**Kick-off: hand-cranked meat grinder for the kitchen table**

Home cooks want fresh mince without an electric machine, and our kitchen range has nothing for them. We need a hand-cranked meat grinder that clamps to a table edge. Plan for 20,000 a year at a middle price: cost matters, but it must last for years.

**Use**
- It fits wooden tables 15 to 40 mm thick with 50 mm of clear underside behind the edge.
- A dish 45 mm deep slides under the outlet.
- The turning handle stays within 230 mm of its axis.
- It takes 40 mm pieces of boned, chilled meat and gives strands of 4 to 6 mm.
- It minces 1 kg in two minutes at one turn a second.
- Mincing takes about 9 N·m. The hand should feel no more than 60 N.
- It weighs no more than 1.6 kg, since it lives in a cupboard.

**Abuse**
- In a jam, someone puts 150 N on the handle. Someone else tightens the clamp to 1,800 N. Neither may break it or visibly bend it.
- Allow for 3 bar of meat pressure at the outlet.

**Cleaning**
- It comes apart without tools and is washed by hand. Everything in the meat's path must suit food, fat and salt.

**Spare parts it must accept**
- Size 10 plates: 69.5 to 70 mm across, 5.6 mm thick, 9.5 mm bore, rim notch 5.4 mm wide and 4.2 mm deep.
- Size 10 knives: 62 mm across, hub 9.5 mm thick, 12 mm square hole.

**Our shop**
We are a light-alloy foundry and metalworking shop for household goods. We can't heat-treat light-alloy castings, and assembly is handwork with simple presses.

---

**Where the crank goes**

The hand force comes first. At 9 N·m, a 60 N limit needs a crank radius of at least 150 mm. I take 191 mm, which gives 9 / 0.191 = 47 N. The grip is 29.4 mm thick, so its outermost point runs 205.7 mm from the axis, inside the 230 mm allowed. That is enough leverage without gears: one turn of the hand is one turn of the feed screw.

Such a crank can't turn above the table unless the shaft is very high. Even a 150 mm crank with this grip would need the axis 165 mm up, on a long, heavy leg. So I put the crank outside the table edge and the outlet over the table. The crank then swings past the edge, and the dish sets the height. With the axis 95 mm above the table and a ring nut 87 mm across, 51.5 mm stays free below. The crank runs 26 mm behind the rearmost part of the leg.

**Holding it down**

The worst push to the side comes with the grip at the top: 150 N × (95 + 191) mm = 43 N·m of tipping. A cam lever could close the clamp faster, but tables from 15 to 40 mm ask for 12.5 mm of eccentricity. To hold itself at a friction of 0.15, such a cam would have to be about 170 mm across. A screw covers the range with a thin rod, so I take a screw.

The foot is 80 mm wide. It stands on two rubber pads whose outer edges lie 36.5 mm from the middle, so 1,800 N resists 66 N·m. A foot only as wide as the 21 mm leg would resist 19 N·m and tip. The same push also twists the grinder about the clamp screw: 150 N × 142 mm = 21 N·m. With friction of 0.7, which I assume, the pads hold 0.7 × 1,800 N × 0.025 m = 31.5 N·m. Both sums say that the clamp needs about 1,200 N before it withstands a full shove to the side. Lifting the grip when it is level with the axis asks for more: 150 N × 157 mm / 15 mm, taken from the pads' front edge, is 1,570 N, and the sideways lean makes it about 1,650 N.

The M8 clamp screw has 38 mm of travel, and its pad takes tables from 10 to 48 mm. The pad reaches 43 mm in from the edge, and the screw's loop handle, as it turns, 46 mm. The screw's tip is flared over the pad, so the pad stands still while the screw turns and can't get lost.

**One casting from hopper to clamp**

Iron is about 2.7 times as heavy as aluminium. The castings here come to roughly 1.3 kg in aluminium and would pass 3 kg in iron. I choose A356, used as cast, with a yield of about 90 MPa. Barrel, hopper, leg, foot and clamp arm are one piece, because a bolted leg would need a joint that carries the full push on the crank.

At 20,000 a year this is gravity die casting round a sand core. That asks for a parting in the middle plane, 2 degrees of draft, 4 mm barrel walls and stock where it is machined. The mouth, rib crests and bushing seat are turned; the sole and plate recess are milled.

The spine beside the table edge is an I-section 25 mm deep. The clamp's 1,800 N acts 38.5 mm from its middle, which gives about 40 MPa in the straight part. I estimate 83 MPa in the lower corner, even with its 9 mm radius. Above the foot the web is 13 mm thick, because the crank twists the leg there; below it is 6.5 mm.

The hopper is 86 by 108 mm inside its rim and nowhere narrower than 48 by 50 mm, so 40 mm pieces drop through.

**Making the meat advance**

In a smooth bore the meat can turn with the screw and stay where it is. Eight lengthwise ribs, 2.5 mm high, hold it back, and the flight clears them by 0.6 mm. The screw has four turns. The pitch closes from 39 mm under the hopper to 26 mm at the knife, so the space per turn inside the ribs falls from about 58 to 47 cm³ and the meat arrives packed. The target needs 8.3 g a turn, about a sixth of that last space.

The feed screw is also A356. Its sections are all convex, so that the flight draws from a two-part die. Flight tips, collar and journal are turned and the tail is milled square.

Aluminium running in aluminium would gall, so the journal turns in a moulded acetal bushing that slips out for washing. At the front, a stainless stud is pressed into the screw. Its square drives the knife and its 9.4 mm pilot runs in the plate's bore, which gives the shaft its second bearing.

**Keeping the knife on the plate**

If the plate sat on a shoulder, wear would open a gap at the knife. Instead everything is one stack: the ring nut presses plate on knife, knife on screw, screw on the bushing's flange, and that on the barrel's rear wall. The plate floats 1.4 mm off the floor of its recess, and the stud's square ends 2 mm inside the knife's hub. Tightening the nut takes up wear and regrinding.

The meat pushes on the plate with 0.3 N/mm² × 3,167 mm² = 950 N. The M78 × 3 thread, with about 7.5 mm at full diameter, carries that easily, at about 1 MPa in shear.

The knife has four blades, so each hole is swept four times a turn. The plate has 72 holes of 4.5 mm with 1.5 mm between them. Both are 420 stainless, hardened and ground. A lug in the recess fits the plate's notch. If a jam puts the whole 28.7 N·m into the plate, the lug sees 856 N on 2.55 × 4.1 mm, or 82 MPa.

**Crank and handle**

The crank is a die-cast A356 arm, 17.5 mm wide at the hub, 13 mm at the grip and 11 mm thick. Its broached 16 mm socket fits the screw's 15.9 mm tail. The tail ends 1 mm inside the hub, so that the thumb screw clamps the crank and not the tail. The beech grip is turned, oiled and spins on a riveted stainless axle.

We make all the pieces ourselves. Rod, sheet, wire, rubber and resin are bought as stock.

**Assembly**

The bushing goes in from the mouth. The clamp screw runs up through its boss, takes its pad and is flared against a coned block under the foot; the rubber pads are glued on. The axle passes through the grip and is riveted into the crank. The stud is pressed into the feed screw, which slides in tail first. Knife, plate and ring nut follow, then crank and thumb screw. Cleaning undoes only the hand-tightened joints.

**Check against the brief**

- Table 15 to 40 mm: met, 10 to 48 mm. Clear underside of 50 mm: met, 46 mm used.
- Dish of 45 mm: met, 51.5 mm free. Handle within 230 mm: met, 205.7 mm.
- Pieces of 40 mm: to be tested. They drop through the throat, 48 mm at the narrowest, but the screw must then squeeze them into a space about 19 mm deep. Strands: met by 4.5 mm holes.
- 1 kg in two minutes: to be tested. Some meat may slip back between the ribs.
- Hand force: met, 47 N at 9 N·m.
- Mass: **missed**. I estimate 1.62 kg against 1.6 kg. The leg, crank and journal are stout because the castings are untreated, and I won't thin them for 20 g. I ask the buyer whether 1.62 kg will do, with the weight of the pusher named below on top; the answer must be in before the dies are cut.
- 150 N on the handle: to be tested. I estimate up to 69 MPa in the leg with peaks of about 100, and edge peaks of 127 MPa at the crank's hub. The feed screw's tail sees about 35 MPa in torsion, and more at its sharp shoulder; the alloy yields in shear at about 0.58 × 90 = 52 MPa. The stud's 10 mm shank sees 146 MPa in shear, more than soft 304 bears, so it counts on cold working. Before release the hub and the leg's peaks need larger radii or more metal, the tail's shoulder a radius, and the stud cold-drawn bar that yields above 146 / 0.58 = 252 MPa.
- 1,800 N on the clamp: to be tested. With the full shove added, spots at the foot's root reach an estimated 120 to 128 MPa. They would take a slight local set, short of the roughly 170 MPa at which the alloy breaks. The root must get a larger blend before the dies are cut, and any metal added goes into the question on mass.
- 3 bar: met. The barrel's hoop stress is 0.3 × 31 / 4 = 2.3 MPa, and the ring nut's 4 mm flange bends at roughly 10 MPa, against a yield of 90 MPa.
- No tools: met. Size 10 spares: met, with a 70.2 mm recess, an 11.8 mm square and a 9.4 mm pilot.
- Food, fat and salt: to be tested. Bare aluminium beside stainless steel must be dried after washing. If brine pits it, the castings need a coating.
- Middle price: not costed; castings, machining and handwork have still to be priced.
- Years of use: not shown. Wear of the bushing and fatigue of the untreated castings need an endurance run.

Other places to watch are wear of the bushing's flange, the small shoulder under the clamp pad and the axle's hold in the crank. The flight also lies only about 42 mm below the hopper's rim, within reach of fingers. That is a miss: before release the grinder must get a pusher, which the model that follows doesn't have yet, so that no hand has to follow the meat. Its collar must land on the hopper's rim, and what hangs below the collar must be shorter than those 42 mm, so that it can't meet the flight. Its form, its fit in the oval throat and its weight have still to be worked out.

design.py (build123d, millimetres) builds the pieces and their assembly, and ends with product, the parts list, where each made piece names the folder of its shop programs. Its other words: bodies: what moves as one, the first standing still; joins: how the copies of a body hold; joints: a tree, each at 0 in the pose drawn; holds_by: the pair that keeps a setting, or hand, or load; stops: copies that meet at the end of a range; order: each copy with the way it comes from, and how far; show: about six seconds of the product at work; stands: false if it is held, hung or bolted down; mounted: what a wall, door or bench holds; set: formed after fitting; comes_out: pulls right out; yearly: how many are made in a year; spec: the ratings, loads, sizes and flows of such a product.

FILE: design.py
"""Hand-cranked meat grinder, size 10, with a table clamp."""
import math

from build123d import *

# Along the barrel, x runs from the plate's outer face toward the crank; heights count from the barrel's axis.

# Plate and knife: the trade's size 10 (plate 70 with a 3/8 in bore; knife 62 across, with a hub 3/8 in thick and a 12 square)
PLATE_D, PLATE_T, PLATE_BORE = 69.9, 5.6, 9.5
HOLE_D, HOLE_PITCH, HOLE_FIELD = 4.5, 6, (11.5, 28)  # the holes lie between these radii
NOTCH_W, NOTCH_DEPTH, NOTCH_R = 5.4, 4.2, 1.5
KNIFE_D, KNIFE_T, KNIFE_HUB, KNIFE_SQUARE, BLADES = 62, 9.5, 20, 12, 4
BLADE_W, BLADE_H, BEVEL = (8.5, 6), (6.5, 3.5), 50  # at the hub and at the tip
LAND, RELIEF = 2, 1  # only a land behind each edge touches the plate

# Barrel
MOUTH_X, MOUTH_D, MOUTH_PITCH, MOUTH_END, MOUTH_CHAMFER = 3.3, 78, 3, 15, 1.8  # M78 x 3
MOUTH_PLAY = 0.3  # the mouth's thread is cut this much under size, so that the ring nut runs loose
RECESS_D, RECESS_X, CHAMBER_D, CHAMBER_X = 70.2, 7, 63.5, 15  # seat of a size 10 plate and room for its knife
LUG_W, LUG_X, LUG_R, LUG_RELIEF, LUG_RELIEF_R = 5, 1.5, 34.8, 2, 34.4  # the lug in the plate's notch: width, tip, outside of the tip, reliefs
BARREL_R, BARREL_END, TAPER, WALL = 35, 159, 0.022, 4  # radius at x = 0, and its loss a millimetre
BAND_H, BANDS = 1.4, ((0, 16), (90, 30), (180, 16), (270, 30))  # middle and half angle of each raised band
RIBS, RIB_W, RIB_H, RIB_END, BORE_END = 8, 3.5, 2.5, 153, 154  # ribs in the bore
BOSS_D, BOSS_END = 30, 177
SEAT_D, SEAT_LEAD, THRUST_D, THRUST_X = 23, 1.5, 33, 155  # seat of the bushing
STOCK, DRAFT, CAST_X = 1, 2, 0.5  # stock on machined faces, draft of the dies, front of the raw casting

# Hopper: rows of height and half axes along and across the barrel
HOPPER_X, HOPPER_TOP, RIM_T, RIM = 123, 67, 5, (47, 58)
HOPPER = ((0, 28, 29), (16, 29.5, 31), (32, 31.5, 33.5), (44, 34, 38), (54, 38.5, 46), (63.5, 45.5, 56.5))
THROAT = ((0, 24, 25), (16, 25.5, 27), (32, 27.5, 29.5), (46, 30.5, 34), (57, 35.5, 42.5), (HOPPER_TOP, 43, 54))
SEAM_R = 1.3  # the bead that the die's parting leaves down the hopper's front

# Leg, foot and lower arm
TABLE_Z, SPINE_X, SPINE_BACK, ARM_TOP, ARM_BOTTOM = -94, 141, 166, -152, -174  # inside of the clamp's throat
LEG_TOP, LEG_SLANT, LEG_W, FLANGE_T = -28, 30, 21, 4.5
WEB_T, THIN_WEB_T, THIN_WEB_Z = 13, 6.5, -104  # thick where the crank twists the leg, thin below the foot
FOOT = ((0, 96, 143, 7.5, 11), (20, 97.5, 134, 6.5, 9), (40, 101, 125, 4.5, 5))  # y, toe, heel, thickness at each
WAIST, KNEE_Z = (139, -40), -91  # where the leg's back turns
WAIST_R, KNEE_R, HEEL_R, THROAT_R = 8, 40, 30, 9
INSTEP_Z, INSTEP_R, LEG_BLEND = -83.5, 6, 2  # where the leg blends into foot and barrel
SOLE_END, SOLE_R = SPINE_X - 0.3, 4  # the sole runs into the spine in a radius
HEEL_WEB = ((9.5, 144.5, (137, -80.5), -109), (12, 141, (136.5, -83), -105), (16, 137.5, (134.5, -85), -101.5), (28, 130, (128.5, -88.5), -96))  # from spine to heel: y, back, top and bottom
HEEL_WEB_FRONT = (118, -90)  # inside the foot
INSTEP_FLARE = ((-69, 128, 131, 9.5), (-76, 130, 135, 11), (-82, 127.5, 136.5, 14.5), (-88.5, 108, 129, 30))  # the front flange widens into the foot: z, front, back, half width
RUBBER_T, RUBBER_FROM, RUBBER_INSET, RUBBER_R = 1, 14, 3.5, 3  # a pad under each wing of the foot keeps it from twisting on the table
GUSSET_T, GUSSET = 5, ((98, -91, -87, 4), (138, -86, -64, 10))  # x, base, top and half width at the base
CLAMP_X, CLAMP_BOSS_D, CLAMP_BOSS_Z = 115, 22, (ARM_BOTTOM - 1, ARM_TOP + 2)
CLAMP_M, CLAMP_PITCH = 8, 1.25

# Ring nut
RING_D, RING_W, RING_FLANGE, RING_OPENING, RING_TURN = 87, 17, 4, 62, 16
LOBES, SCALLOP_R, SCALLOP_DEPTH = 9, 9, 1.6
PIPS, PIP_CIRCLE, PIP_R, PIP_H = 6, 72, 3.5, 2.6
RING_RELIEF, RING_LEAD = 4.15, 0.4  # the entry chamfer runs out this far beyond the thread

# Feed screw, stud and bushing
ROOT_D, TURNS, FIRST_PITCH, FLIGHT_END, FLIGHT_GAP, TIP_STOCK = 19, 4, 24, 2.5, 0.6, 1.5  # left-handed flight
COLLAR_D, COLLAR_T, JOURNAL_D = 32, 4, 19.8
TAIL_SQUARE, TAIL_CHAMFER, TAIL_TAP = 15.9, 1.5, 16
STUD_D, STUD_L, STUD_TIGHT, STUD_LEAD, NOSE_HOLE = 10, 22, 0.02, 1, 24  # the shank's knurl cuts into the reamed nose, and drives either way
SQUARE, SQUARE_D, SQUARE_L = 11.8, 15.5, 7.5  # shorter than the knife's hub, which leaves room to regrind it
PILOT_D, PILOT_PROUD, PILOT_ROUND = 9.4, 1.5, 2.5
BUSH_D, BUSH_PLAY, BUSH_FLANGE_T, BUSH_LEAD = 22.85, 0.2, 3, 1  # slips out with the feed screw for washing
BUSH_DRAFT = 0.5  # bore and journal taper alike, toward the crank
NOSE_X, COLLAR_X = PLATE_T + KNIFE_T, THRUST_X - BUSH_FLANGE_T
POINT = math.tan(math.radians(20))  # depth of a 140 degree drill point, over its radius

# Crank, grip and thumb screw
CRANK_X, CRANK_R, CRANK_TURN = 192, 191, 15
HUB_D, HUB_T, EYE_D, EYE_T = 31, 16, 18, 15
SOCKET, SOCKET_R = 16, 2  # square
ARM = ((0, 0), (28, 11), (55, 16.5), (82, 12.5), (110, 1.5), (150, -8.5), (CRANK_R, 0))  # along and aside
ARM_W, ARM_T, ARM_ROUND, ARM_BLEND = (17.5, 13), 11, 3.5, 14
ARM_RIM, GROOVE, GROOVE_DEPTH = 4.5, (0.11, 0.925), 0.8
TAIL_SHORT = 1  # the tail ends inside the hub, so that the thumb screw clamps the crank
TAIL_END, BUSH_L = CRANK_X + HUB_T - TAIL_SHORT, CRANK_X - 1 - THRUST_X
GRIP_L = 98
GRIP_BORE, GRIP_PLAY, AXLE_D, TENON_D = 8.5, 0.5, 8, 6
AXLE_IN, AXLE_TIGHT = 10, 0.1  # the full shank sits this deep in the crank's eye, on a knurl
AXLE_CONE = (AXLE_D - TENON_D) / 2 / math.tan(math.radians(59))  # its shoulder follows the drill's point
GRIP = ((0, 12), (4, 12), (26, 9.5), (44, 12), (69, 14.5), (GRIP_L, 6))  # along, radius
AXLE_HEAD_D, AXLE_HEAD_H, RIVET_D = 12, 3, 7.5
THUMB_M, THUMB_PITCH, THUMB_L, THUMB_RELIEF = 6, 1, 14, (2, 4.6)
THUMB_COLLAR_D, THUMB_COLLAR_T = 22, 3  # covers the corners of the crank's socket
WING_L, WING_W, WING_T, WING_RIM, WING_WEB, WING_AT, WING_TURN = 27, 13, 5, 3, 2.5, 13, 14

# Clamp screw and pad
ROD_D, LOOP_ANGLE, LOOP_LEG, LOOP_TURN = 8, 48, 14.5, 12
LOOP_R, LOOP_END = 8.5, 10.5  # the tightest bend that the rod bears, and an end that stops short of the shank
CLAMP_THREAD, CLAMP_NECK, SPIGOT_D, SPIGOT_L = 63, 1, 5, 3.1  # tip
FLARE, HOLLOW_D, HOLLOW_Z = 0.9, 4, 3  # the tip is hollow above the pad, and flared over it
PAD_D, PAD_T, PAD_FLAT, PAD_RIM, PAD_DISH, PAD_HOLE = 34, 3, 13, 22.5, 4, 5.3
TABLE_T = 19  # the gap from foot to pad as set; it opens to 48 and shuts to 10
CLAMP_Z = TABLE_Z - RUBBER_T - TABLE_T - PAD_DISH - PAD_T
LOOP_H = CLAMP_NECK + LOOP_R * (1 + 2 * math.sin(math.radians(LOOP_ANGLE))) + LOOP_LEG * math.cos(math.radians(LOOP_ANGLE)) + ROD_D / 2
AXIS_Z = LOOP_H + CLAMP_THREAD - CLAMP_Z


def polar(r, angle):
    return r * math.cos(math.radians(angle)), r * math.sin(math.radians(angle))


def barrel_r(x):
    return BARREL_R - TAPER * x


def crest_r(x):
    return barrel_r(x) - WALL - RIB_H


def journal_r(x):
    return JOURNAL_D / 2 + (CRANK_X - x) * math.tan(math.radians(BUSH_DRAFT))


def turned(points, axis=Axis.Z, rounds=()):
    """A solid of revolution from (along, radius) corners; rounds: (corner, radius)."""
    plane = Plane.ZX if axis == Axis.Z else Plane.XY
    with BuildPart() as solid:
        with BuildSketch(plane) as profile:
            with BuildLine():
                Polyline(*points, close=True)
            make_face()
            for corner, radius in rounds:
                fillet(profile.vertices().sort_by_distance(points[corner])[0], radius)
        revolve(axis=axis)
    return solid.part


def funnel(rows):
    with BuildPart() as solid:
        for z, along, across in rows:
            with BuildSketch(Plane((HOPPER_X, 0, z), x_dir=(0, 1, 0), z_dir=(0, 0, 1))):
                Ellipse(across, along)
        loft()
    return solid.part


def band(middle, half):
    with BuildPart() as solid:
        for x, sunk in ((MOUTH_END - 2, 0), (BARREL_END - 4, 0), (BARREL_END - 1, 3.5)):
            r = barrel_r(x) - sunk
            with BuildSketch(Plane.YZ.offset(x)):
                with BuildLine():
                    top = ThreePointArc(*[polar(r + BAND_H, middle + k * half) for k in (-1, 0, 1)])
                    Polyline(top @ 1, polar(r - 2, middle + half + 9), polar(r - 2, middle - half - 9), top @ 0)
                make_face()
        loft(ruled=True)
    return solid.part


def rounded_outline(corners):
    """A face from (corner, radius) pairs."""
    with BuildSketch() as outline:
        Polygon([at for at, _ in corners], align=None)
        for at, radius in corners:
            if radius:
                fillet(outline.vertices().sort_by_distance(at)[0], radius)
    return outline.face()


def leg():
    """The I-section from the barrel down round the table's edge; its front flange sweeps into the foot."""
    front = lambda z: (SPINE_X - math.tan(math.radians(LEG_SLANT)) * (z - TABLE_Z), z)
    corners = [(front(LEG_TOP), 0), (front(TABLE_Z), 0), ((SPINE_X, ARM_TOP), THROAT_R), ((CLAMP_X, ARM_TOP), 0),
               ((CLAMP_X, ARM_BOTTOM), 0), ((SPINE_BACK, ARM_BOTTOM), HEEL_R), ((SPINE_BACK, KNEE_Z), KNEE_R), (WAIST, WAIST_R), ((WAIST[0] + LEG_TOP - WAIST[1], LEG_TOP), 0)]
    instep = [(front(INSTEP_Z), INSTEP_R), ((CLAMP_X, INSTEP_Z - 3), 0), ((CLAMP_X, TABLE_Z + 2), 0), ((SPINE_X, TABLE_Z + 2), 1)]
    with BuildSketch() as panel:
        add(rounded_outline(corners))
        offset(amount=-FLANGE_T - 0.5)
        fillet([v for v in panel.vertices() if v.Y > LEG_TOP - 6 or v.X < CLAMP_X + 6], 2.5)
    with BuildSketch() as lower:
        add(rounded_outline(corners))
        offset(amount=-FLANGE_T - 3)
        split(bisect_by=Plane.XZ.offset(-THIN_WEB_Z))
        fillet([v for v in lower.vertices() if v.Y > THIN_WEB_Z - 1 or v.X < CLAMP_X + 9], 2.5)
    with BuildPart() as half:
        extrude(rounded_outline(corners[:1] + instep + corners[2:]), LEG_W / 2, dir=(0, 0, 1), taper=DRAFT)
        for sketch, top, floor in ((panel, LEG_W / 2, WEB_T / 2), (lower, WEB_T / 2, THIN_WEB_T / 2)):
            extrude(sketch.face().moved(Pos(Z=top)), top - floor, dir=(0, 0, -1), taper=5, mode=Mode.SUBTRACT)
            fillet(half.edges().filter_by_position(Axis.Z, floor - 0.01, floor + 0.01), 2)
        fillet(half.edges().group_by(Axis.Z)[-1], 1.6)
        mirror(about=Plane.XY)
    return Plane.XZ * half.part


def foot():
    """The crowned foot, with the stock on its sole."""
    with BuildPart() as solid:
        for y, toe, heel, toe_t, heel_t in FOOT:
            under = TABLE_Z - STOCK - (FOOT[-1][0] - y) * math.tan(math.radians(DRAFT))
            with BuildSketch(Plane.XZ.offset(y)) as section:
                Polygon((toe, under), (heel, under), (heel, TABLE_Z + heel_t), (toe, TABLE_Z + toe_t), align=None)
                fillet(section.vertices().sort_by(Axis.Y)[-2:], 2)
        loft()
        fillet(solid.faces().sort_by(Axis.Y)[0].edges().filter_by_position(Axis.Z, TABLE_Z, 0), 1.5)
        mirror(about=Plane.XZ)
    return solid.part


def heel_web():
    """Fills the clamp's throat behind the foot, and sweeps each wing's heel into the spine."""
    sections = [Plane.XZ.offset(y) * rounded_outline([(HEEL_WEB_FRONT, 0), ((back, bottom), 1), ((back, TABLE_Z + 1), 4), (top, 1)]) for y, back, top, bottom in HEEL_WEB]
    with BuildPart() as solid:
        loft(sections)
        extrude(sections[0], HEEL_WEB[0][0], dir=(0, 1, 0), taper=-DRAFT)
        mirror(about=Plane.XZ)
    return solid.part


def instep_flare():
    """Blends the leg's front flange into the top of each wing."""
    with BuildPart() as solid:
        for z, front, back, half in INSTEP_FLARE:
            with BuildSketch(Plane.XY.offset(z)), Locations(((front + back) / 2, 0)):
                SlotOverall(2 * half, back - front, rotation=90)
        loft()
    return solid.part


def gusset():
    """A round-backed rib that flares into the foot and ends inside the leg's front flange."""
    r = GUSSET_T / 2
    with BuildPart() as solid:
        for x, base, top, flare in GUSSET:
            with BuildSketch(Plane.YZ.offset(x)):
                with BuildLine():
                    ThreePointArc((-r, top - r + 0.5), (0, top), (r, top - r + 0.5))
                    for side in (1, -1):
                        Bezier((side * r, top - r + 0.5), (side * (r + 1), base + 1), (side * flare, base))
                    Line((-flare, base), (flare, base))
                make_face()
        loft()
        split(bisect_by=Plane((SPINE_X + FLANGE_T / 2, 0, TABLE_Z), z_dir=(-polar(1, LEG_SLANT)[0], 0, -polar(1, LEG_SLANT)[1])))
    return solid.part


def body_outside():
    """The body as the die forms it, solid and with its stock."""
    collar, lean = MOUTH_D / 2 + STOCK, math.tan(math.radians(DRAFT))
    with BuildPart() as body:
        add(turned([(CAST_X, 0), (CAST_X, collar - 7), (MOUTH_X - STOCK, collar), (MOUTH_END - STOCK, collar), (MOUTH_END + 3.5, barrel_r(MOUTH_END + 3.5)), (BARREL_END, barrel_r(BARREL_END)),
                    (BARREL_END + 1, BOSS_D / 2 + 0.5), (BOSS_END, BOSS_D / 2), (BOSS_END, 0)], Axis.X, [(5, 3), (6, 2), (7, 1)]))
        add(funnel(HOPPER))
        fillet([e for e in body.edges(Select.LAST) if e.geom_type == GeomType.BSPLINE and e.bounding_box().max.Z < BARREL_R], 3)
        with BuildLine(Plane.XZ):
            seam = Spline([(HOPPER_X - along + 0.3, z) for z, along, _ in HOPPER[1:]])
        with BuildSketch(Plane(seam @ 0, z_dir=seam % 0)):
            Circle(SEAM_R)
        sweep()
        with BuildSketch(Plane.XY.offset(HOPPER_TOP)), Locations((HOPPER_X, 0)):
            Ellipse(*RIM)
        rim = extrude(amount=-RIM_T, mode=Mode.PRIVATE)
        add(rim.fillet(2.2, rim.edges().filter_by(Plane.XY)))
        for middle, half in BANDS:
            add(band(middle, half))
        add(leg())
        fillet([e for e in body.edges(Select.NEW) if e.center().Z > WAIST[1]], LEG_BLEND)
        add(foot())
        add(heel_web())
        add(instep_flare())
        add(gusset())
        r, (low, high) = CLAMP_BOSS_D / 2, CLAMP_BOSS_Z
        with Locations((CLAMP_X, 0, 0)):
            add(turned([(high, 0), (high - r * lean, r), (low + r * lean, r), (low, 0)], rounds=[(1, 1.5), (2, 1.5)]))
    return body.part


def body_room():
    """What the sand core leaves open: the ribbed bore, the lead into the bushing's seat and the hopper's throat."""
    chamber, seat = CHAMBER_D / 2 - STOCK, SEAT_D / 2 - 1.5
    lead = SEAT_D / 2 + SEAT_LEAD + THRUST_X - BORE_END
    with BuildPart() as room:
        for x in (CHAMBER_X - 1, BORE_END):
            with BuildSketch(Plane.YZ.offset(x)) as bore:
                Circle(barrel_r(x) - WALL)
                with PolarLocations(crest_r(x) - STOCK, RIBS):
                    Polygon((0, RIB_W / 2), (0, -RIB_W / 2), (6, -RIB_W / 2 - 3), (6, RIB_W / 2 + 3), align=None, mode=Mode.SUBTRACT)
                fillet(bore.vertices(), 1.5)
        loft(ruled=True)
        fillet(room.edges().group_by(Axis.X)[-1], 1.4)
        add(turned([(CAST_X, 0), (CAST_X, chamber), (CHAMBER_X - 1, chamber), (CHAMBER_X + 3, crest_r(CHAMBER_X) - 2), (CHAMBER_X + 3, lead), (BORE_END, lead), (BORE_END + lead - seat, seat),
                    (BOSS_END, seat), (BOSS_END, 0)], Axis.X))
        add(funnel(THROAT))
    return room.part


def make_body():
    r = MOUTH_D / 2
    with BuildPart() as body:
        add(body_outside())
        add(body_room(), mode=Mode.SUBTRACT)
        # mouth, knife chamber, rib crests and bushing seat
        add(turned([(0, 0), (0, r + 3), (MOUTH_END + 3, r + 3), (MOUTH_END + 3, r), (MOUTH_X + MOUTH_CHAMFER, r), (MOUTH_X, r - MOUTH_CHAMFER), (MOUTH_X, LUG_R), (LUG_X, LUG_R),
                    (LUG_X, CHAMBER_D / 2), (CHAMBER_X, CHAMBER_D / 2), (CHAMBER_X + 3, crest_r(CHAMBER_X + 3)), (RIB_END, crest_r(RIB_END)), (RIB_END, THRUST_D / 2), (THRUST_X, THRUST_D / 2),
                    (THRUST_X, SEAT_D / 2), (BOSS_END, SEAT_D / 2), (BOSS_END, 0)], Axis.X), mode=Mode.SUBTRACT)
        # the plate's recess leaves the lug standing, with a relief at each root
        with BuildSketch(Plane.YZ):
            Circle(RECESS_D / 2)
            Rectangle(LUG_W, RECESS_D, align=(Align.CENTER, Align.MAX), mode=Mode.SUBTRACT)
            with Locations((0, -LUG_RELIEF_R)), GridLocations(LUG_W + LUG_RELIEF, 0, 2, 1):
                Circle(LUG_RELIEF / 2)
        extrude(amount=RECESS_X, mode=Mode.SUBTRACT)
        with BuildSketch(Plane.XZ), Locations((SOLE_END, TABLE_Z)):
            RectangleRounded(60, 16, SOLE_R, align=(Align.MAX, Align.MAX))
        extrude(amount=50, both=True, mode=Mode.SUBTRACT)
        with Locations((CLAMP_X, 0, (ARM_TOP + ARM_BOTTOM) / 2)):
            Cylinder(CLAMP_M / 2, 40, mode=Mode.SUBTRACT)
    return body.part


def rubber_corners():
    """Inside the outline of the foot's wing."""
    (y0, toe0, heel0, *_), (y1, toe1, heel1, *_) = FOOT[1:]
    toe, heel = ([(a + (b - a) * (y - y0) / (y1 - y0) + side * RUBBER_INSET, y) for y in (RUBBER_FROM, y1 - RUBBER_INSET)] for a, b, side in ((toe0, toe1, 1), (heel0, heel1, -1)))
    return heel + toe[::-1]


def make_foot_pad():
    with BuildPart() as pad:
        with BuildSketch() as outline:
            Polygon(rubber_corners(), align=None)
            fillet(outline.vertices(), RUBBER_R)
        extrude(amount=RUBBER_T / 2, both=True)
    return pad.part


def flight_stations(steps=18):
    """x, turn and reach of the feed screw's section: the pitch opens toward the hopper, and the flight runs at full height to the rear wall."""
    start, end, rows = NOSE_X + FLIGHT_END, COLLAR_X - COLLAR_T, []
    growth = (end - start - FIRST_PITCH * TURNS) / TURNS ** 2
    for k in range(TURNS * steps + 1):
        t = k / steps
        x = start + FIRST_PITCH * t + growth * t * t
        rows.append((x, 90 - 360 * t, crest_r(x) - FLIGHT_GAP + TIP_STOCK - ROOT_D / 2))
    return rows


def feed_screw_casting():
    """Every section is convex, so the flight draws from a two-part die."""
    journal = journal_r(COLLAR_X) + STOCK
    with BuildPart() as screw:
        for x, turn, reach in flight_stations():
            with BuildSketch(Plane.YZ.offset(x)):
                SlotCenterPoint(polar(reach / 2, turn), polar(reach, turn), ROOT_D)
        loft()
        for end, straight, x, way in ((0, FLIGHT_END, NOSE_X, -1), (-1, COLLAR_T, COLLAR_X, 1)):
            extrude(screw.faces().sort_by(Axis.X)[end], straight + 3 * STOCK)
            for side in (1, -1):
                split(bisect_by=Plane((x + way * 2 * STOCK, 0, 0), z_dir=(*polar(-way, side * 5), 0)))
        add(turned([(COLLAR_X - COLLAR_T - 3.5, 0), (COLLAR_X - COLLAR_T, COLLAR_D / 2), (COLLAR_X + STOCK, COLLAR_D / 2), (COLLAR_X + STOCK + 1.5, journal),
                    (TAIL_END + STOCK, journal), (TAIL_END + 3 * STOCK, 0)], Axis.X, [(1, 1), (3, 1.5)]))
    return screw.part

def make_feed_screw():
    r, seat, core = JOURNAL_D / 2, (STUD_D - STUD_TIGHT) / 2, (THUMB_M - THUMB_PITCH) / 2
    tapped, drilled = TAIL_END - TAIL_TAP, TAIL_END - TAIL_TAP - 2 * THUMB_PITCH
    with BuildPart() as screw:
        add(feed_screw_casting())
        add(turned([(NOSE_X + NOSE_HOLE + POINT * seat, 0), (NOSE_X + NOSE_HOLE, seat), (NOSE_X, seat), (NOSE_X, crest_r(NOSE_X) - FLIGHT_GAP), (COLLAR_X, crest_r(COLLAR_X) - FLIGHT_GAP), (COLLAR_X, journal_r(COLLAR_X)),
                    (CRANK_X, r), (TAIL_END - TAIL_CHAMFER, r), (TAIL_END, r - TAIL_CHAMFER), (TAIL_END, THUMB_M / 2), (tapped, THUMB_M / 2), (tapped, core), (drilled, core), (drilled - POINT * core, 0)], Axis.X), mode=Mode.INTERSECT)
        with BuildSketch(Plane.YZ.offset(CRANK_X)):
            Circle(JOURNAL_D)
            Rectangle(TAIL_SQUARE, TAIL_SQUARE, mode=Mode.SUBTRACT)
        extrude(amount=HUB_T, mode=Mode.SUBTRACT)
    return screw.part

def make_stud():
    """The square bears on z = 0."""
    tip, pilot, shank = -(NOSE_X + PILOT_PROUD), PILOT_D / 2, STUD_D / 2
    with BuildPart() as stud:
        with BuildSketch():
            Circle(SQUARE_D / 2)
            Rectangle(SQUARE, SQUARE, mode=Mode.INTERSECT)
        extrude(amount=-SQUARE_L)
        add(turned([(tip, 0), (tip, pilot), (0, pilot), (0, shank), (STUD_L - STUD_LEAD, shank), (STUD_L, shank - STUD_LEAD / 2), (STUD_L, 0)], rounds=[(1, PILOT_ROUND)]))
    return stud.part


def make_bushing():
    """The flange bears on z = 0; a cone leads the tail in."""
    r, back = BUSH_D / 2, -BUSH_FLANGE_T
    bore = lambda z, more=0: (z, journal_r(THRUST_X + z) + BUSH_PLAY / 2 + more)
    return turned([bore(back + 2 * BUSH_LEAD), bore(back, BUSH_LEAD), (back, COLLAR_D / 2), (0, COLLAR_D / 2), (0, r), (BUSH_L - 1.5, r), (BUSH_L, r - 0.5), bore(BUSH_L)])


def knife_blank(stock=0):
    """The lands lie on z = 0, and with stock below it; each blade's bevel rises from its leading edge."""
    lean = 1 / math.tan(math.radians(BEVEL))
    with BuildPart() as blade:
        for x, w, h in zip((KNIFE_HUB / 2 - 2, KNIFE_D / 2 + 1), BLADE_W, BLADE_H):
            with BuildSketch(Plane.YZ.offset(x)), Locations((-w / 2, 0)):
                Polygon((-stock * lean, -stock), (LAND, -stock), (LAND, RELIEF), (w, RELIEF), (w - 0.5, h), (h * lean, h), align=None)
        loft()
    with BuildPart() as knife:
        with PolarLocations(0, BLADES, 180 / BLADES):
            add(blade.part)
        Cylinder(KNIFE_D / 2, 2 * KNIFE_T, mode=Mode.INTERSECT)
        Cylinder(KNIFE_HUB / 2, 2 * KNIFE_T, mode=Mode.SUBTRACT)
        with BuildSketch(Plane.XY.offset(RELIEF)):
            Circle(KNIFE_HUB / 2)
        extrude(amount=KNIFE_T - RELIEF + stock)
    return knife.part


def make_knife():
    with BuildPart() as knife:
        add(knife_blank())
        with BuildSketch():
            RectangleRounded(KNIFE_SQUARE, KNIFE_SQUARE, 1)
        extrude(amount=KNIFE_T, mode=Mode.SUBTRACT)
    return knife.part


def plate_holes():
    rise = HOLE_PITCH * math.sin(math.radians(60))
    grid = [((i + row % 2 / 2) * HOLE_PITCH, row * rise) for row in range(-5, 6) for i in range(-5, 6)]
    return [at for at in grid if HOLE_FIELD[0] < math.hypot(*at) < HOLE_FIELD[1]]


def make_plate():
    with BuildPart() as plate:
        with BuildSketch():
            Circle(PLATE_D / 2)
            with Locations((0, -PLATE_D / 2)):
                RectangleRounded(NOTCH_W, 2 * NOTCH_DEPTH, NOTCH_R, mode=Mode.SUBTRACT)
            Circle(PLATE_BORE / 2, mode=Mode.SUBTRACT)
            with Locations(plate_holes()):
                Circle(HOLE_D / 2, mode=Mode.SUBTRACT)
        extrude(amount=PLATE_T)
    return plate.part


def ring_outside():
    """The flange bears on z = 0; the lobes are widest at the face."""
    with BuildPart() as ring:
        for z in (0, RING_W):
            r = RING_D / 2 - z * math.tan(math.radians(DRAFT))
            with BuildSketch(Plane.XY.offset(z - RING_FLANGE)) as outline:
                Circle(r)
                with PolarLocations(r - SCALLOP_DEPTH + SCALLOP_R, LOBES, 90 + 180 / LOBES):
                    Circle(SCALLOP_R, mode=Mode.SUBTRACT)
                fillet(outline.vertices(), 4)
        loft(ruled=True)
        fillet(ring.edges().group_by(Axis.Z)[0], 1)
        with Locations((0, 0, PIP_R - PIP_H - RING_FLANGE)), PolarLocations(PIP_CIRCLE / 2, PIPS, 90):
            Sphere(PIP_R, rotation=(90, 0, 0))
    return ring.part


def make_ring_nut():
    r, back = MOUTH_D / 2, RING_W - RING_FLANGE
    with BuildPart() as ring:
        add(ring_outside())
        add(turned([(-RING_FLANGE, 0), (-RING_FLANGE, RING_OPENING / 2), (0, RING_OPENING / 2), (0, r + 0.2), (RING_RELIEF, r + 0.2), (RING_RELIEF, r),
                    (back - RING_LEAD, r), (back, r + RING_LEAD), (back, 0)]), mode=Mode.SUBTRACT)
    return ring.part


def arm_strip(inset, start=0, end=1):
    """The S of the arm from start to end of its length, with round ends and narrowed by inset a side."""
    middle = Edge.make_spline([(-aside, -along) for along, aside in ARM])
    steps = [start + (end - start) * k / 8 for k in range(9)]
    rows = [(middle @ t, (middle % t) * ((ARM_W[0] + (ARM_W[1] - ARM_W[0]) * t) / 2 - inset)) for t in steps]
    left, right = ([at + way.cross(Vector(0, 0, side)) for at, way in rows] for side in (1, -1))
    with BuildSketch() as strip:
        with BuildLine():
            Spline(left)
            ThreePointArc(left[-1], rows[-1][0] + rows[-1][1], right[-1])
            Spline(right[::-1])
            ThreePointArc(right[0], rows[0][0] - rows[0][1], left[0])
        make_face()
    return strip.face()


def arm_outline(inset):
    """The arm, blended into hub and eye; its round ends lie inside them."""
    with BuildSketch() as outline:
        add(arm_strip(inset))
        for y, d in ((0, HUB_D), (-CRANK_R, EYE_D)):
            with Locations((0, y)):
                Circle(d / 2 - 0.5 - inset)
        fillet([v for v in outline.vertices() if EYE_D / 4 - CRANK_R < v.Y < -HUB_D / 4], ARM_BLEND + inset)
    return outline.face()


def crank_blank():
    """The arm lies along -y, parted on z = 0, with a groove in each face."""
    with BuildPart() as crank:
        loft([arm_outline(0), Pos(Z=ARM_T / 2) * arm_outline(0.3)], ruled=True)
        fillet(crank.edges().group_by(Axis.Z)[-1], ARM_ROUND)
        loft([Pos(Z=ARM_T / 2 + side * GROOVE_DEPTH) * arm_strip(ARM_RIM - side * GROOVE_DEPTH, *GROOVE) for side in (-1, 1)], ruled=True, mode=Mode.SUBTRACT)
        for y, d, t in ((0, HUB_D, HUB_T), (-CRANK_R, EYE_D, EYE_T)):
            with Locations((0, y)):
                add(turned([(0, 0), (0, d / 2), (t / 2, d / 2 - 0.6), (t / 2, 0)], rounds=[(2, 1.5)]))
        mirror(about=Plane.XY)
    return crank.part


def make_crank():
    seat = (AXLE_D - AXLE_TIGHT) / 2
    with BuildPart() as crank:
        add(crank_blank())
        with BuildSketch():
            RectangleRounded(SOCKET, SOCKET, SOCKET_R)
        extrude(amount=HUB_T, both=True, mode=Mode.SUBTRACT)
        with Locations(Plane((0, -CRANK_R, -EYE_T / 2), z_dir=(0, 0, -1))):
            CounterSinkHole(TENON_D / 2, RIVET_D / 2, EYE_T, 90)
        with Locations(Plane((0, -CRANK_R, EYE_T / 2))):
            add(turned([(0, 0), (0, seat), (-AXLE_IN, seat), (-AXLE_IN - AXLE_CONE, TENON_D / 2), (-AXLE_IN - AXLE_CONE, 0)]), mode=Mode.SUBTRACT)
    return crank.part


def make_grip():
    with BuildPart() as grip:
        with BuildSketch(Plane.ZX):
            with BuildLine():
                ThreePointArc(GRIP[1:4])
                ThreePointArc(GRIP[3:])
                Polyline(GRIP[-1], (GRIP_L, GRIP_BORE / 2), (0, GRIP_BORE / 2), *GRIP[:2])
            make_face()
        revolve(axis=Axis.Z)
    return grip.part


def make_grip_axle():
    head, sink = GRIP_L + 2 * GRIP_PLAY, (RIVET_D - TENON_D) / 2
    return turned([(-EYE_T, 0), (-EYE_T, RIVET_D / 2), (sink - EYE_T, TENON_D / 2), (-AXLE_IN - AXLE_CONE, TENON_D / 2), (-AXLE_IN, AXLE_D / 2), (head, AXLE_D / 2), (head, AXLE_HEAD_D / 2),
                   (head + AXLE_HEAD_H - 0.5, AXLE_HEAD_D / 2), (head + AXLE_HEAD_H, 0)], rounds=[(7, 2)])


def thumb_forging():
    """The wing lies in the parting, x = 0; collar and shank carry stock."""
    with BuildPart() as screw:
        with BuildSketch(Plane.YZ), Locations((0, WING_AT)):
            SlotOverall(WING_L, WING_W)
        extrude(amount=WING_T / 2, taper=7)
        fillet(screw.edges().group_by(Axis.X)[-1], 1.2)
        with BuildSketch(Plane.YZ.offset(WING_T / 2)), Locations((0, WING_AT)):
            SlotOverall(WING_L - 2 * WING_RIM, WING_W - 2 * WING_RIM)
        extrude(amount=(WING_WEB - WING_T) / 2, taper=20, mode=Mode.SUBTRACT)
        mirror(about=Plane.YZ)
        shank, neck = THUMB_M / 2 + STOCK, WING_AT - WING_W / 2 + 1.5
        add(turned([(-THUMB_L - 2 * STOCK, 0), (-THUMB_L - STOCK, shank), (-STOCK - 1.5, shank), (-STOCK, THUMB_COLLAR_D / 2), (THUMB_COLLAR_T, THUMB_COLLAR_D / 2), (neck, 2), (neck, 0)], rounds=[(2, 1.5), (4, 2)]))
    return screw.part


def make_thumb_screw():
    r, (relief_w, relief_d) = THUMB_M / 2, THUMB_RELIEF
    with BuildPart() as screw:
        add(thumb_forging())
        add(turned([(-THUMB_L, 0), (-THUMB_L, r - 0.7), (0.7 - THUMB_L, r), (-relief_w, r), (-relief_w, relief_d / 2), (0, relief_d / 2), (0, WING_L), (WING_L, WING_L), (WING_L, 0)]), mode=Mode.INTERSECT)
    return screw.part


def loop_bar():
    """Length of the straight at the bottom of the loop, which is centred on the shank."""
    s, c = polar(1, LOOP_ANGLE)[::-1]
    return 2 * (LOOP_R * (1 - c) + LOOP_LEG * s - LOOP_R * c)


def clamp_rod():
    """Shank and loop; the shoulder that carries the pad lies on z = 0."""
    with BuildPart() as screw:
        with BuildLine(Plane.XZ):
            edge = Line((0, -CLAMP_THREAD), (0, -CLAMP_THREAD - CLAMP_NECK))
            for bend, straight in ((-LOOP_ANGLE, LOOP_LEG), (90 + LOOP_ANGLE, loop_bar()), (90 + LOOP_ANGLE, LOOP_END)):
                edge = JernArc(edge @ 1, edge % 1, LOOP_R, bend)
                edge = Line(edge @ 1, edge @ 1 + (edge % 1) * straight)
        with BuildSketch(Plane.XY.offset(-CLAMP_THREAD)):
            Circle(ROD_D / 2)
        sweep()
        add(turned([(-CLAMP_THREAD, 0), (-CLAMP_THREAD, CLAMP_M / 2), (-0.5, CLAMP_M / 2), (0, CLAMP_M / 2 - 0.5), (0, 0)]))
    return screw.part


def hollow_tip(lip):
    """The spigot that the pad turns on; lip: the corners of its hollow end, from the outside to the inside."""
    return turned([(0, 0), (0, SPIGOT_D / 2), *lip, (HOLLOW_Z, HOLLOW_D / 2), (HOLLOW_Z - POINT * HOLLOW_D / 2, 0)])


def flared_tip():
    r, bore, root, wall = SPIGOT_D / 2, HOLLOW_D / 2, SPIGOT_L + FLARE, (SPIGOT_D - HOLLOW_D) / 2
    return hollow_tip([(SPIGOT_L, r), (root, r + FLARE), (root + 0.6 * wall, r + FLARE - 0.6 * wall), (SPIGOT_L + 0.4 * wall, bore)])


def make_clamp_screw():
    with BuildPart() as screw:
        add(clamp_rod())
        add(flared_tip())
    return screw.part


def pad_line():
    with BuildLine() as line:
        FilletPolyline((0, PAD_T / 2), (PAD_FLAT / 2, PAD_T / 2), (PAD_RIM / 2, PAD_T / 2 + PAD_DISH), (PAD_D / 2, PAD_T / 2 + PAD_DISH), radius=2 * PAD_T)
    return line.line


def make_clamp_pad():
    with BuildPart() as pad:
        with BuildSketch(Plane.XZ):
            trace(pad_line(), PAD_T)
        revolve(axis=Axis.Z)
        Cylinder(PAD_HOLE / 2, 4 * PAD_T, mode=Mode.SUBTRACT)
    return pad.part


if __name__ == "__main__":
    frame = Pos(0, 0, AXIS_Z)
    rotor = frame * Rot(-CRANK_TURN, 0, 0)
    along = Plane.YZ.location
    handle = rotor * Pos(CRANK_X + HUB_T / 2 + EYE_T / 2, 0, -CRANK_R) * along
    clamp = frame * Pos(CLAMP_X, 0, CLAMP_Z) * Rot(0, 0, LOOP_TURN)
    assembly = Compound(children=[
        frame * make_body(),  # Body-1
        *[frame * Pos(0, 0, TABLE_Z - RUBBER_T / 2) * Rot(flip, 0, 0) * make_foot_pad() for flip in (0, 180)],  # Foot pad
        frame * Pos(THRUST_X, 0, 0) * along * make_bushing(),  # Bushing-1
        rotor * make_feed_screw(),  # Feed screw-1
        rotor * Pos(NOSE_X, 0, 0) * along * make_stud(),  # Stud-1
        rotor * Pos(PLATE_T, 0, 0) * along * make_knife(),  # Knife-1
        frame * along * make_plate(),  # Plate-1
        frame * Rot(-RING_TURN, 0, 0) * along * make_ring_nut(),  # Ring nut-1
        rotor * Pos(CRANK_X + HUB_T / 2, 0, 0) * along * make_crank(),  # Crank-1
        rotor * Pos(CRANK_X + HUB_T, 0, 0) * Rot(-WING_TURN, 0, 0) * along * make_thumb_screw(),  # Thumb screw-1
        handle * make_grip_axle(),  # Grip axle-1
        handle * Pos(0, 0, GRIP_PLAY) * make_grip(),  # Grip-1
        clamp * make_clamp_screw(),  # Clamp screw-1
        clamp * make_clamp_pad(),  # Clamp pad-1
    ])

ON_AXIS, CLAMP_AT = [0, 0, AXIS_Z], [CLAMP_X, 0, AXIS_Z + CLAMP_Z]
GRIP_AT = [CRANK_X + HUB_T + GRIP_L / 2, -polar(CRANK_R, CRANK_TURN)[1], AXIS_Z - polar(CRANK_R, CRANK_TURN)[0]]
CLAMP_RANGE = [(z - CLAMP_Z) * 360 / CLAMP_PITCH for z in (CLAMP_BOSS_Z[1], CLAMP_BOSS_Z[0] + CLAMP_THREAD)]  # from the pad on the boss to the end of the thread
RING_RANGE, THUMB_RANGE = [0, (RING_W - RING_FLANGE - MOUTH_X) * 360 / MOUTH_PITCH], [0, (THUMB_L - TAIL_SHORT) * 360 / THUMB_PITCH]  # from tight to off
FRONT, BACK, UP, DOWN = [-1, 0, 0], [1, 0, 0], [0, 0, 1], [0, 0, -1]


def thread(male, d, pitch, start, end):
    return {"male": male, "d": d, "pitch": pitch, "from": start, "to": end}


product = {
    "name": "Meat grinder",
    "yearly": 20000,
    "pieces": {  # the castings bear their loads as cast, with no heat treatment
        "Body": {"folder": "body", "material": "aluminium A356", "finish": "aluminium",
                 "threads": [thread(True, MOUTH_D, MOUTH_PITCH, [MOUTH_X, 0, 0], [MOUTH_END, 0, 0]), thread(False, CLAMP_M, CLAMP_PITCH, *([CLAMP_X, 0, z] for z in CLAMP_BOSS_Z))]},
        "Foot pad": {"folder": "foot_pad", "material": "rubber NBR", "finish": "black rubber"},
        "Bushing": {"folder": "bushing", "material": "acetal (POM)", "finish": "black plastic"},
        "Feed screw": {"folder": "feed_screw", "material": "aluminium A356", "finish": "aluminium", "threads": [thread(False, THUMB_M, THUMB_PITCH, [TAIL_END, 0, 0], [TAIL_END - TAIL_TAP, 0, 0])]},
        "Stud": {"folder": "stud", "material": "stainless steel 304", "finish": "stainless steel"},
        "Knife": {"folder": "knife", "material": "stainless steel 420", "finish": "stainless steel"},
        "Plate": {"folder": "plate", "material": "stainless steel 420", "finish": "stainless steel"},
        "Ring nut": {"folder": "ring_nut", "material": "aluminium A356", "finish": "aluminium", "threads": [thread(False, MOUTH_D, MOUTH_PITCH, [0, 0, RING_RELIEF], [0, 0, RING_W - RING_FLANGE])]},
        "Crank": {"folder": "crank", "material": "aluminium A356", "finish": "aluminium"},
        "Thumb screw": {"folder": "thumb_screw", "material": "mild steel S235", "finish": "nickel", "threads": [thread(True, THUMB_M, THUMB_PITCH, [0, 0, -THUMB_L], [0, 0, -THUMB_RELIEF[0]])]},
        "Grip axle": {"folder": "grip_axle", "material": "stainless steel 304", "finish": "blackened steel", "set": True},
        "Grip": {"folder": "grip", "material": "beech", "finish": "beech"},
        "Clamp screw": {"folder": "clamp_screw", "material": "cold-heading steel C10C", "finish": "nickel", "set": True, "threads": [thread(True, CLAMP_M, CLAMP_PITCH, [0, 0, -CLAMP_THREAD], [0, 0, 0])]},
        "Clamp pad": {"folder": "clamp_pad", "material": "structural steel S355", "finish": "zinc steel"},
    },
    "bodies": {
        "frame": ["Body-1", "Foot pad-1", "Foot pad-2", "Bushing-1", "Plate-1"],  # plate and bushing float, and lift out when the ring nut is off
        "ring nut": ["Ring nut-1"],
        "rotor": ["Feed screw-1", "Stud-1", "Knife-1", "Crank-1", "Grip axle-1"],  # knife and crank slide off their squares, and the screw out of the barrel, for washing
        "thumb screw": ["Thumb screw-1"],
        "grip": ["Grip-1"],
        "clamp screw": ["Clamp screw-1"],
        "pad": ["Clamp pad-1"],
    },
    "joins": [
        ["Foot pad-1", "Body-1", "glue"], ["Foot pad-2", "Body-1", "glue"],
        ["Stud-1", "Feed screw-1", "press"],
        ["Grip axle-1", "Crank-1", "press"], ["Grip axle-1", "Crank-1", "stake"],
    ],
    "joints": [
        {"name": "crank", "type": "hinge", "on": "frame", "moves": "rotor", "at": ON_AXIS, "axis": FRONT, "holds_by": ["Knife-1", "Plate-1"]},  # the ring nut presses them together
        {"name": "grip", "type": "hinge", "on": "rotor", "moves": "grip", "at": GRIP_AT, "axis": BACK},
        {"name": "ring nut", "type": "screw", "on": "frame", "moves": "ring nut", "at": ON_AXIS, "axis": FRONT, "pitch": MOUTH_PITCH, "range": RING_RANGE, "comes_out": True},
        {"name": "thumb screw", "type": "screw", "on": "rotor", "moves": "thumb screw", "at": ON_AXIS, "axis": BACK, "pitch": THUMB_PITCH, "range": THUMB_RANGE, "comes_out": True},
        {"name": "clamp", "type": "screw", "on": "frame", "moves": "clamp screw", "at": CLAMP_AT, "axis": UP, "pitch": CLAMP_PITCH, "range": CLAMP_RANGE},
        {"name": "pad", "type": "hinge", "on": "clamp screw", "moves": "pad", "at": CLAMP_AT, "axis": DOWN},
    ],
    "stops": [
        {"joint": "ring nut", "at": 0, "between": ["Ring nut-1", "Plate-1"]},
        {"joint": "thumb screw", "at": 0, "between": ["Thumb screw-1", "Crank-1"]},
        {"joint": "clamp", "at": CLAMP_RANGE[0], "between": ["Clamp pad-1", "Body-1"]},  # upward the table stops it, or else the end of its thread
    ],
    "order": [
        {"put": ["Body-1"]},
        {"put": ["Bushing-1"], "from": FRONT, "travel": 200},
        {"put": ["Clamp screw-1"], "from": DOWN, "travel": 65},
        {"put": ["Clamp pad-1"], "path": [[0, 0, 10], [0, -70, 0]]},  # the screw flares its own tip, run up against a coned block under the foot
        {"put": ["Foot pad-1", "Foot pad-2"], "path": [[0, 0, -5], [-60, 0, 0]]},
        {"group": "screw", "steps": [{"put": ["Feed screw-1"]}, {"put": ["Stud-1"], "from": FRONT, "travel": 25}]},
        {"put": ["@screw"], "from": FRONT, "travel": 215},
        {"put": ["Knife-1"], "from": FRONT, "travel": 30},
        {"put": ["Plate-1"], "from": FRONT, "travel": 20},
        {"put": ["Ring nut-1"], "from": FRONT, "travel": 25},
        {"group": "handle", "steps": [{"put": ["Crank-1"]}, {"group": "spindle", "steps": [{"put": ["Grip axle-1"]}, {"put": ["Grip-1"], "from": FRONT, "travel": 125}]}, {"put": ["@spindle"], "from": BACK, "travel": 25}]},
        {"put": ["@handle"], "from": BACK, "travel": 25},
        {"put": ["Thumb screw-1"], "from": BACK, "travel": 20},
    ],
    "show": [
        {"move": {"clamp": 720, "pad": 720}, "seconds": 1.5},
        {"move": {"crank": 1080, "grip": 1080}, "seconds": 4.5, "steady": True},
    ],
    "stands": False,
    "mounted": ["Body-1"],  # the table is gripped between the foot and the pad
    "spec": {  # a hand's full force on crank and clamp; mincing takes about 9 N m
        "loads": [{"joint": "crank", "newton_metres": 28}, {"on": "Grip-1", "newtons": 150, "way": [0, 1, 0]}, {"in": "Body-1", "bar": 3}, {"on": "Clamp pad-1", "newtons": 1800, "way": DOWN}],
        "flows": [{"of": "meat", "bar": 3, "in": [HOPPER_X, 0, AXIS_Z + HOPPER_TOP - 10], "out": [1, 3 * HOLE_PITCH, AXIS_Z], "bore": 4}],
    },
}
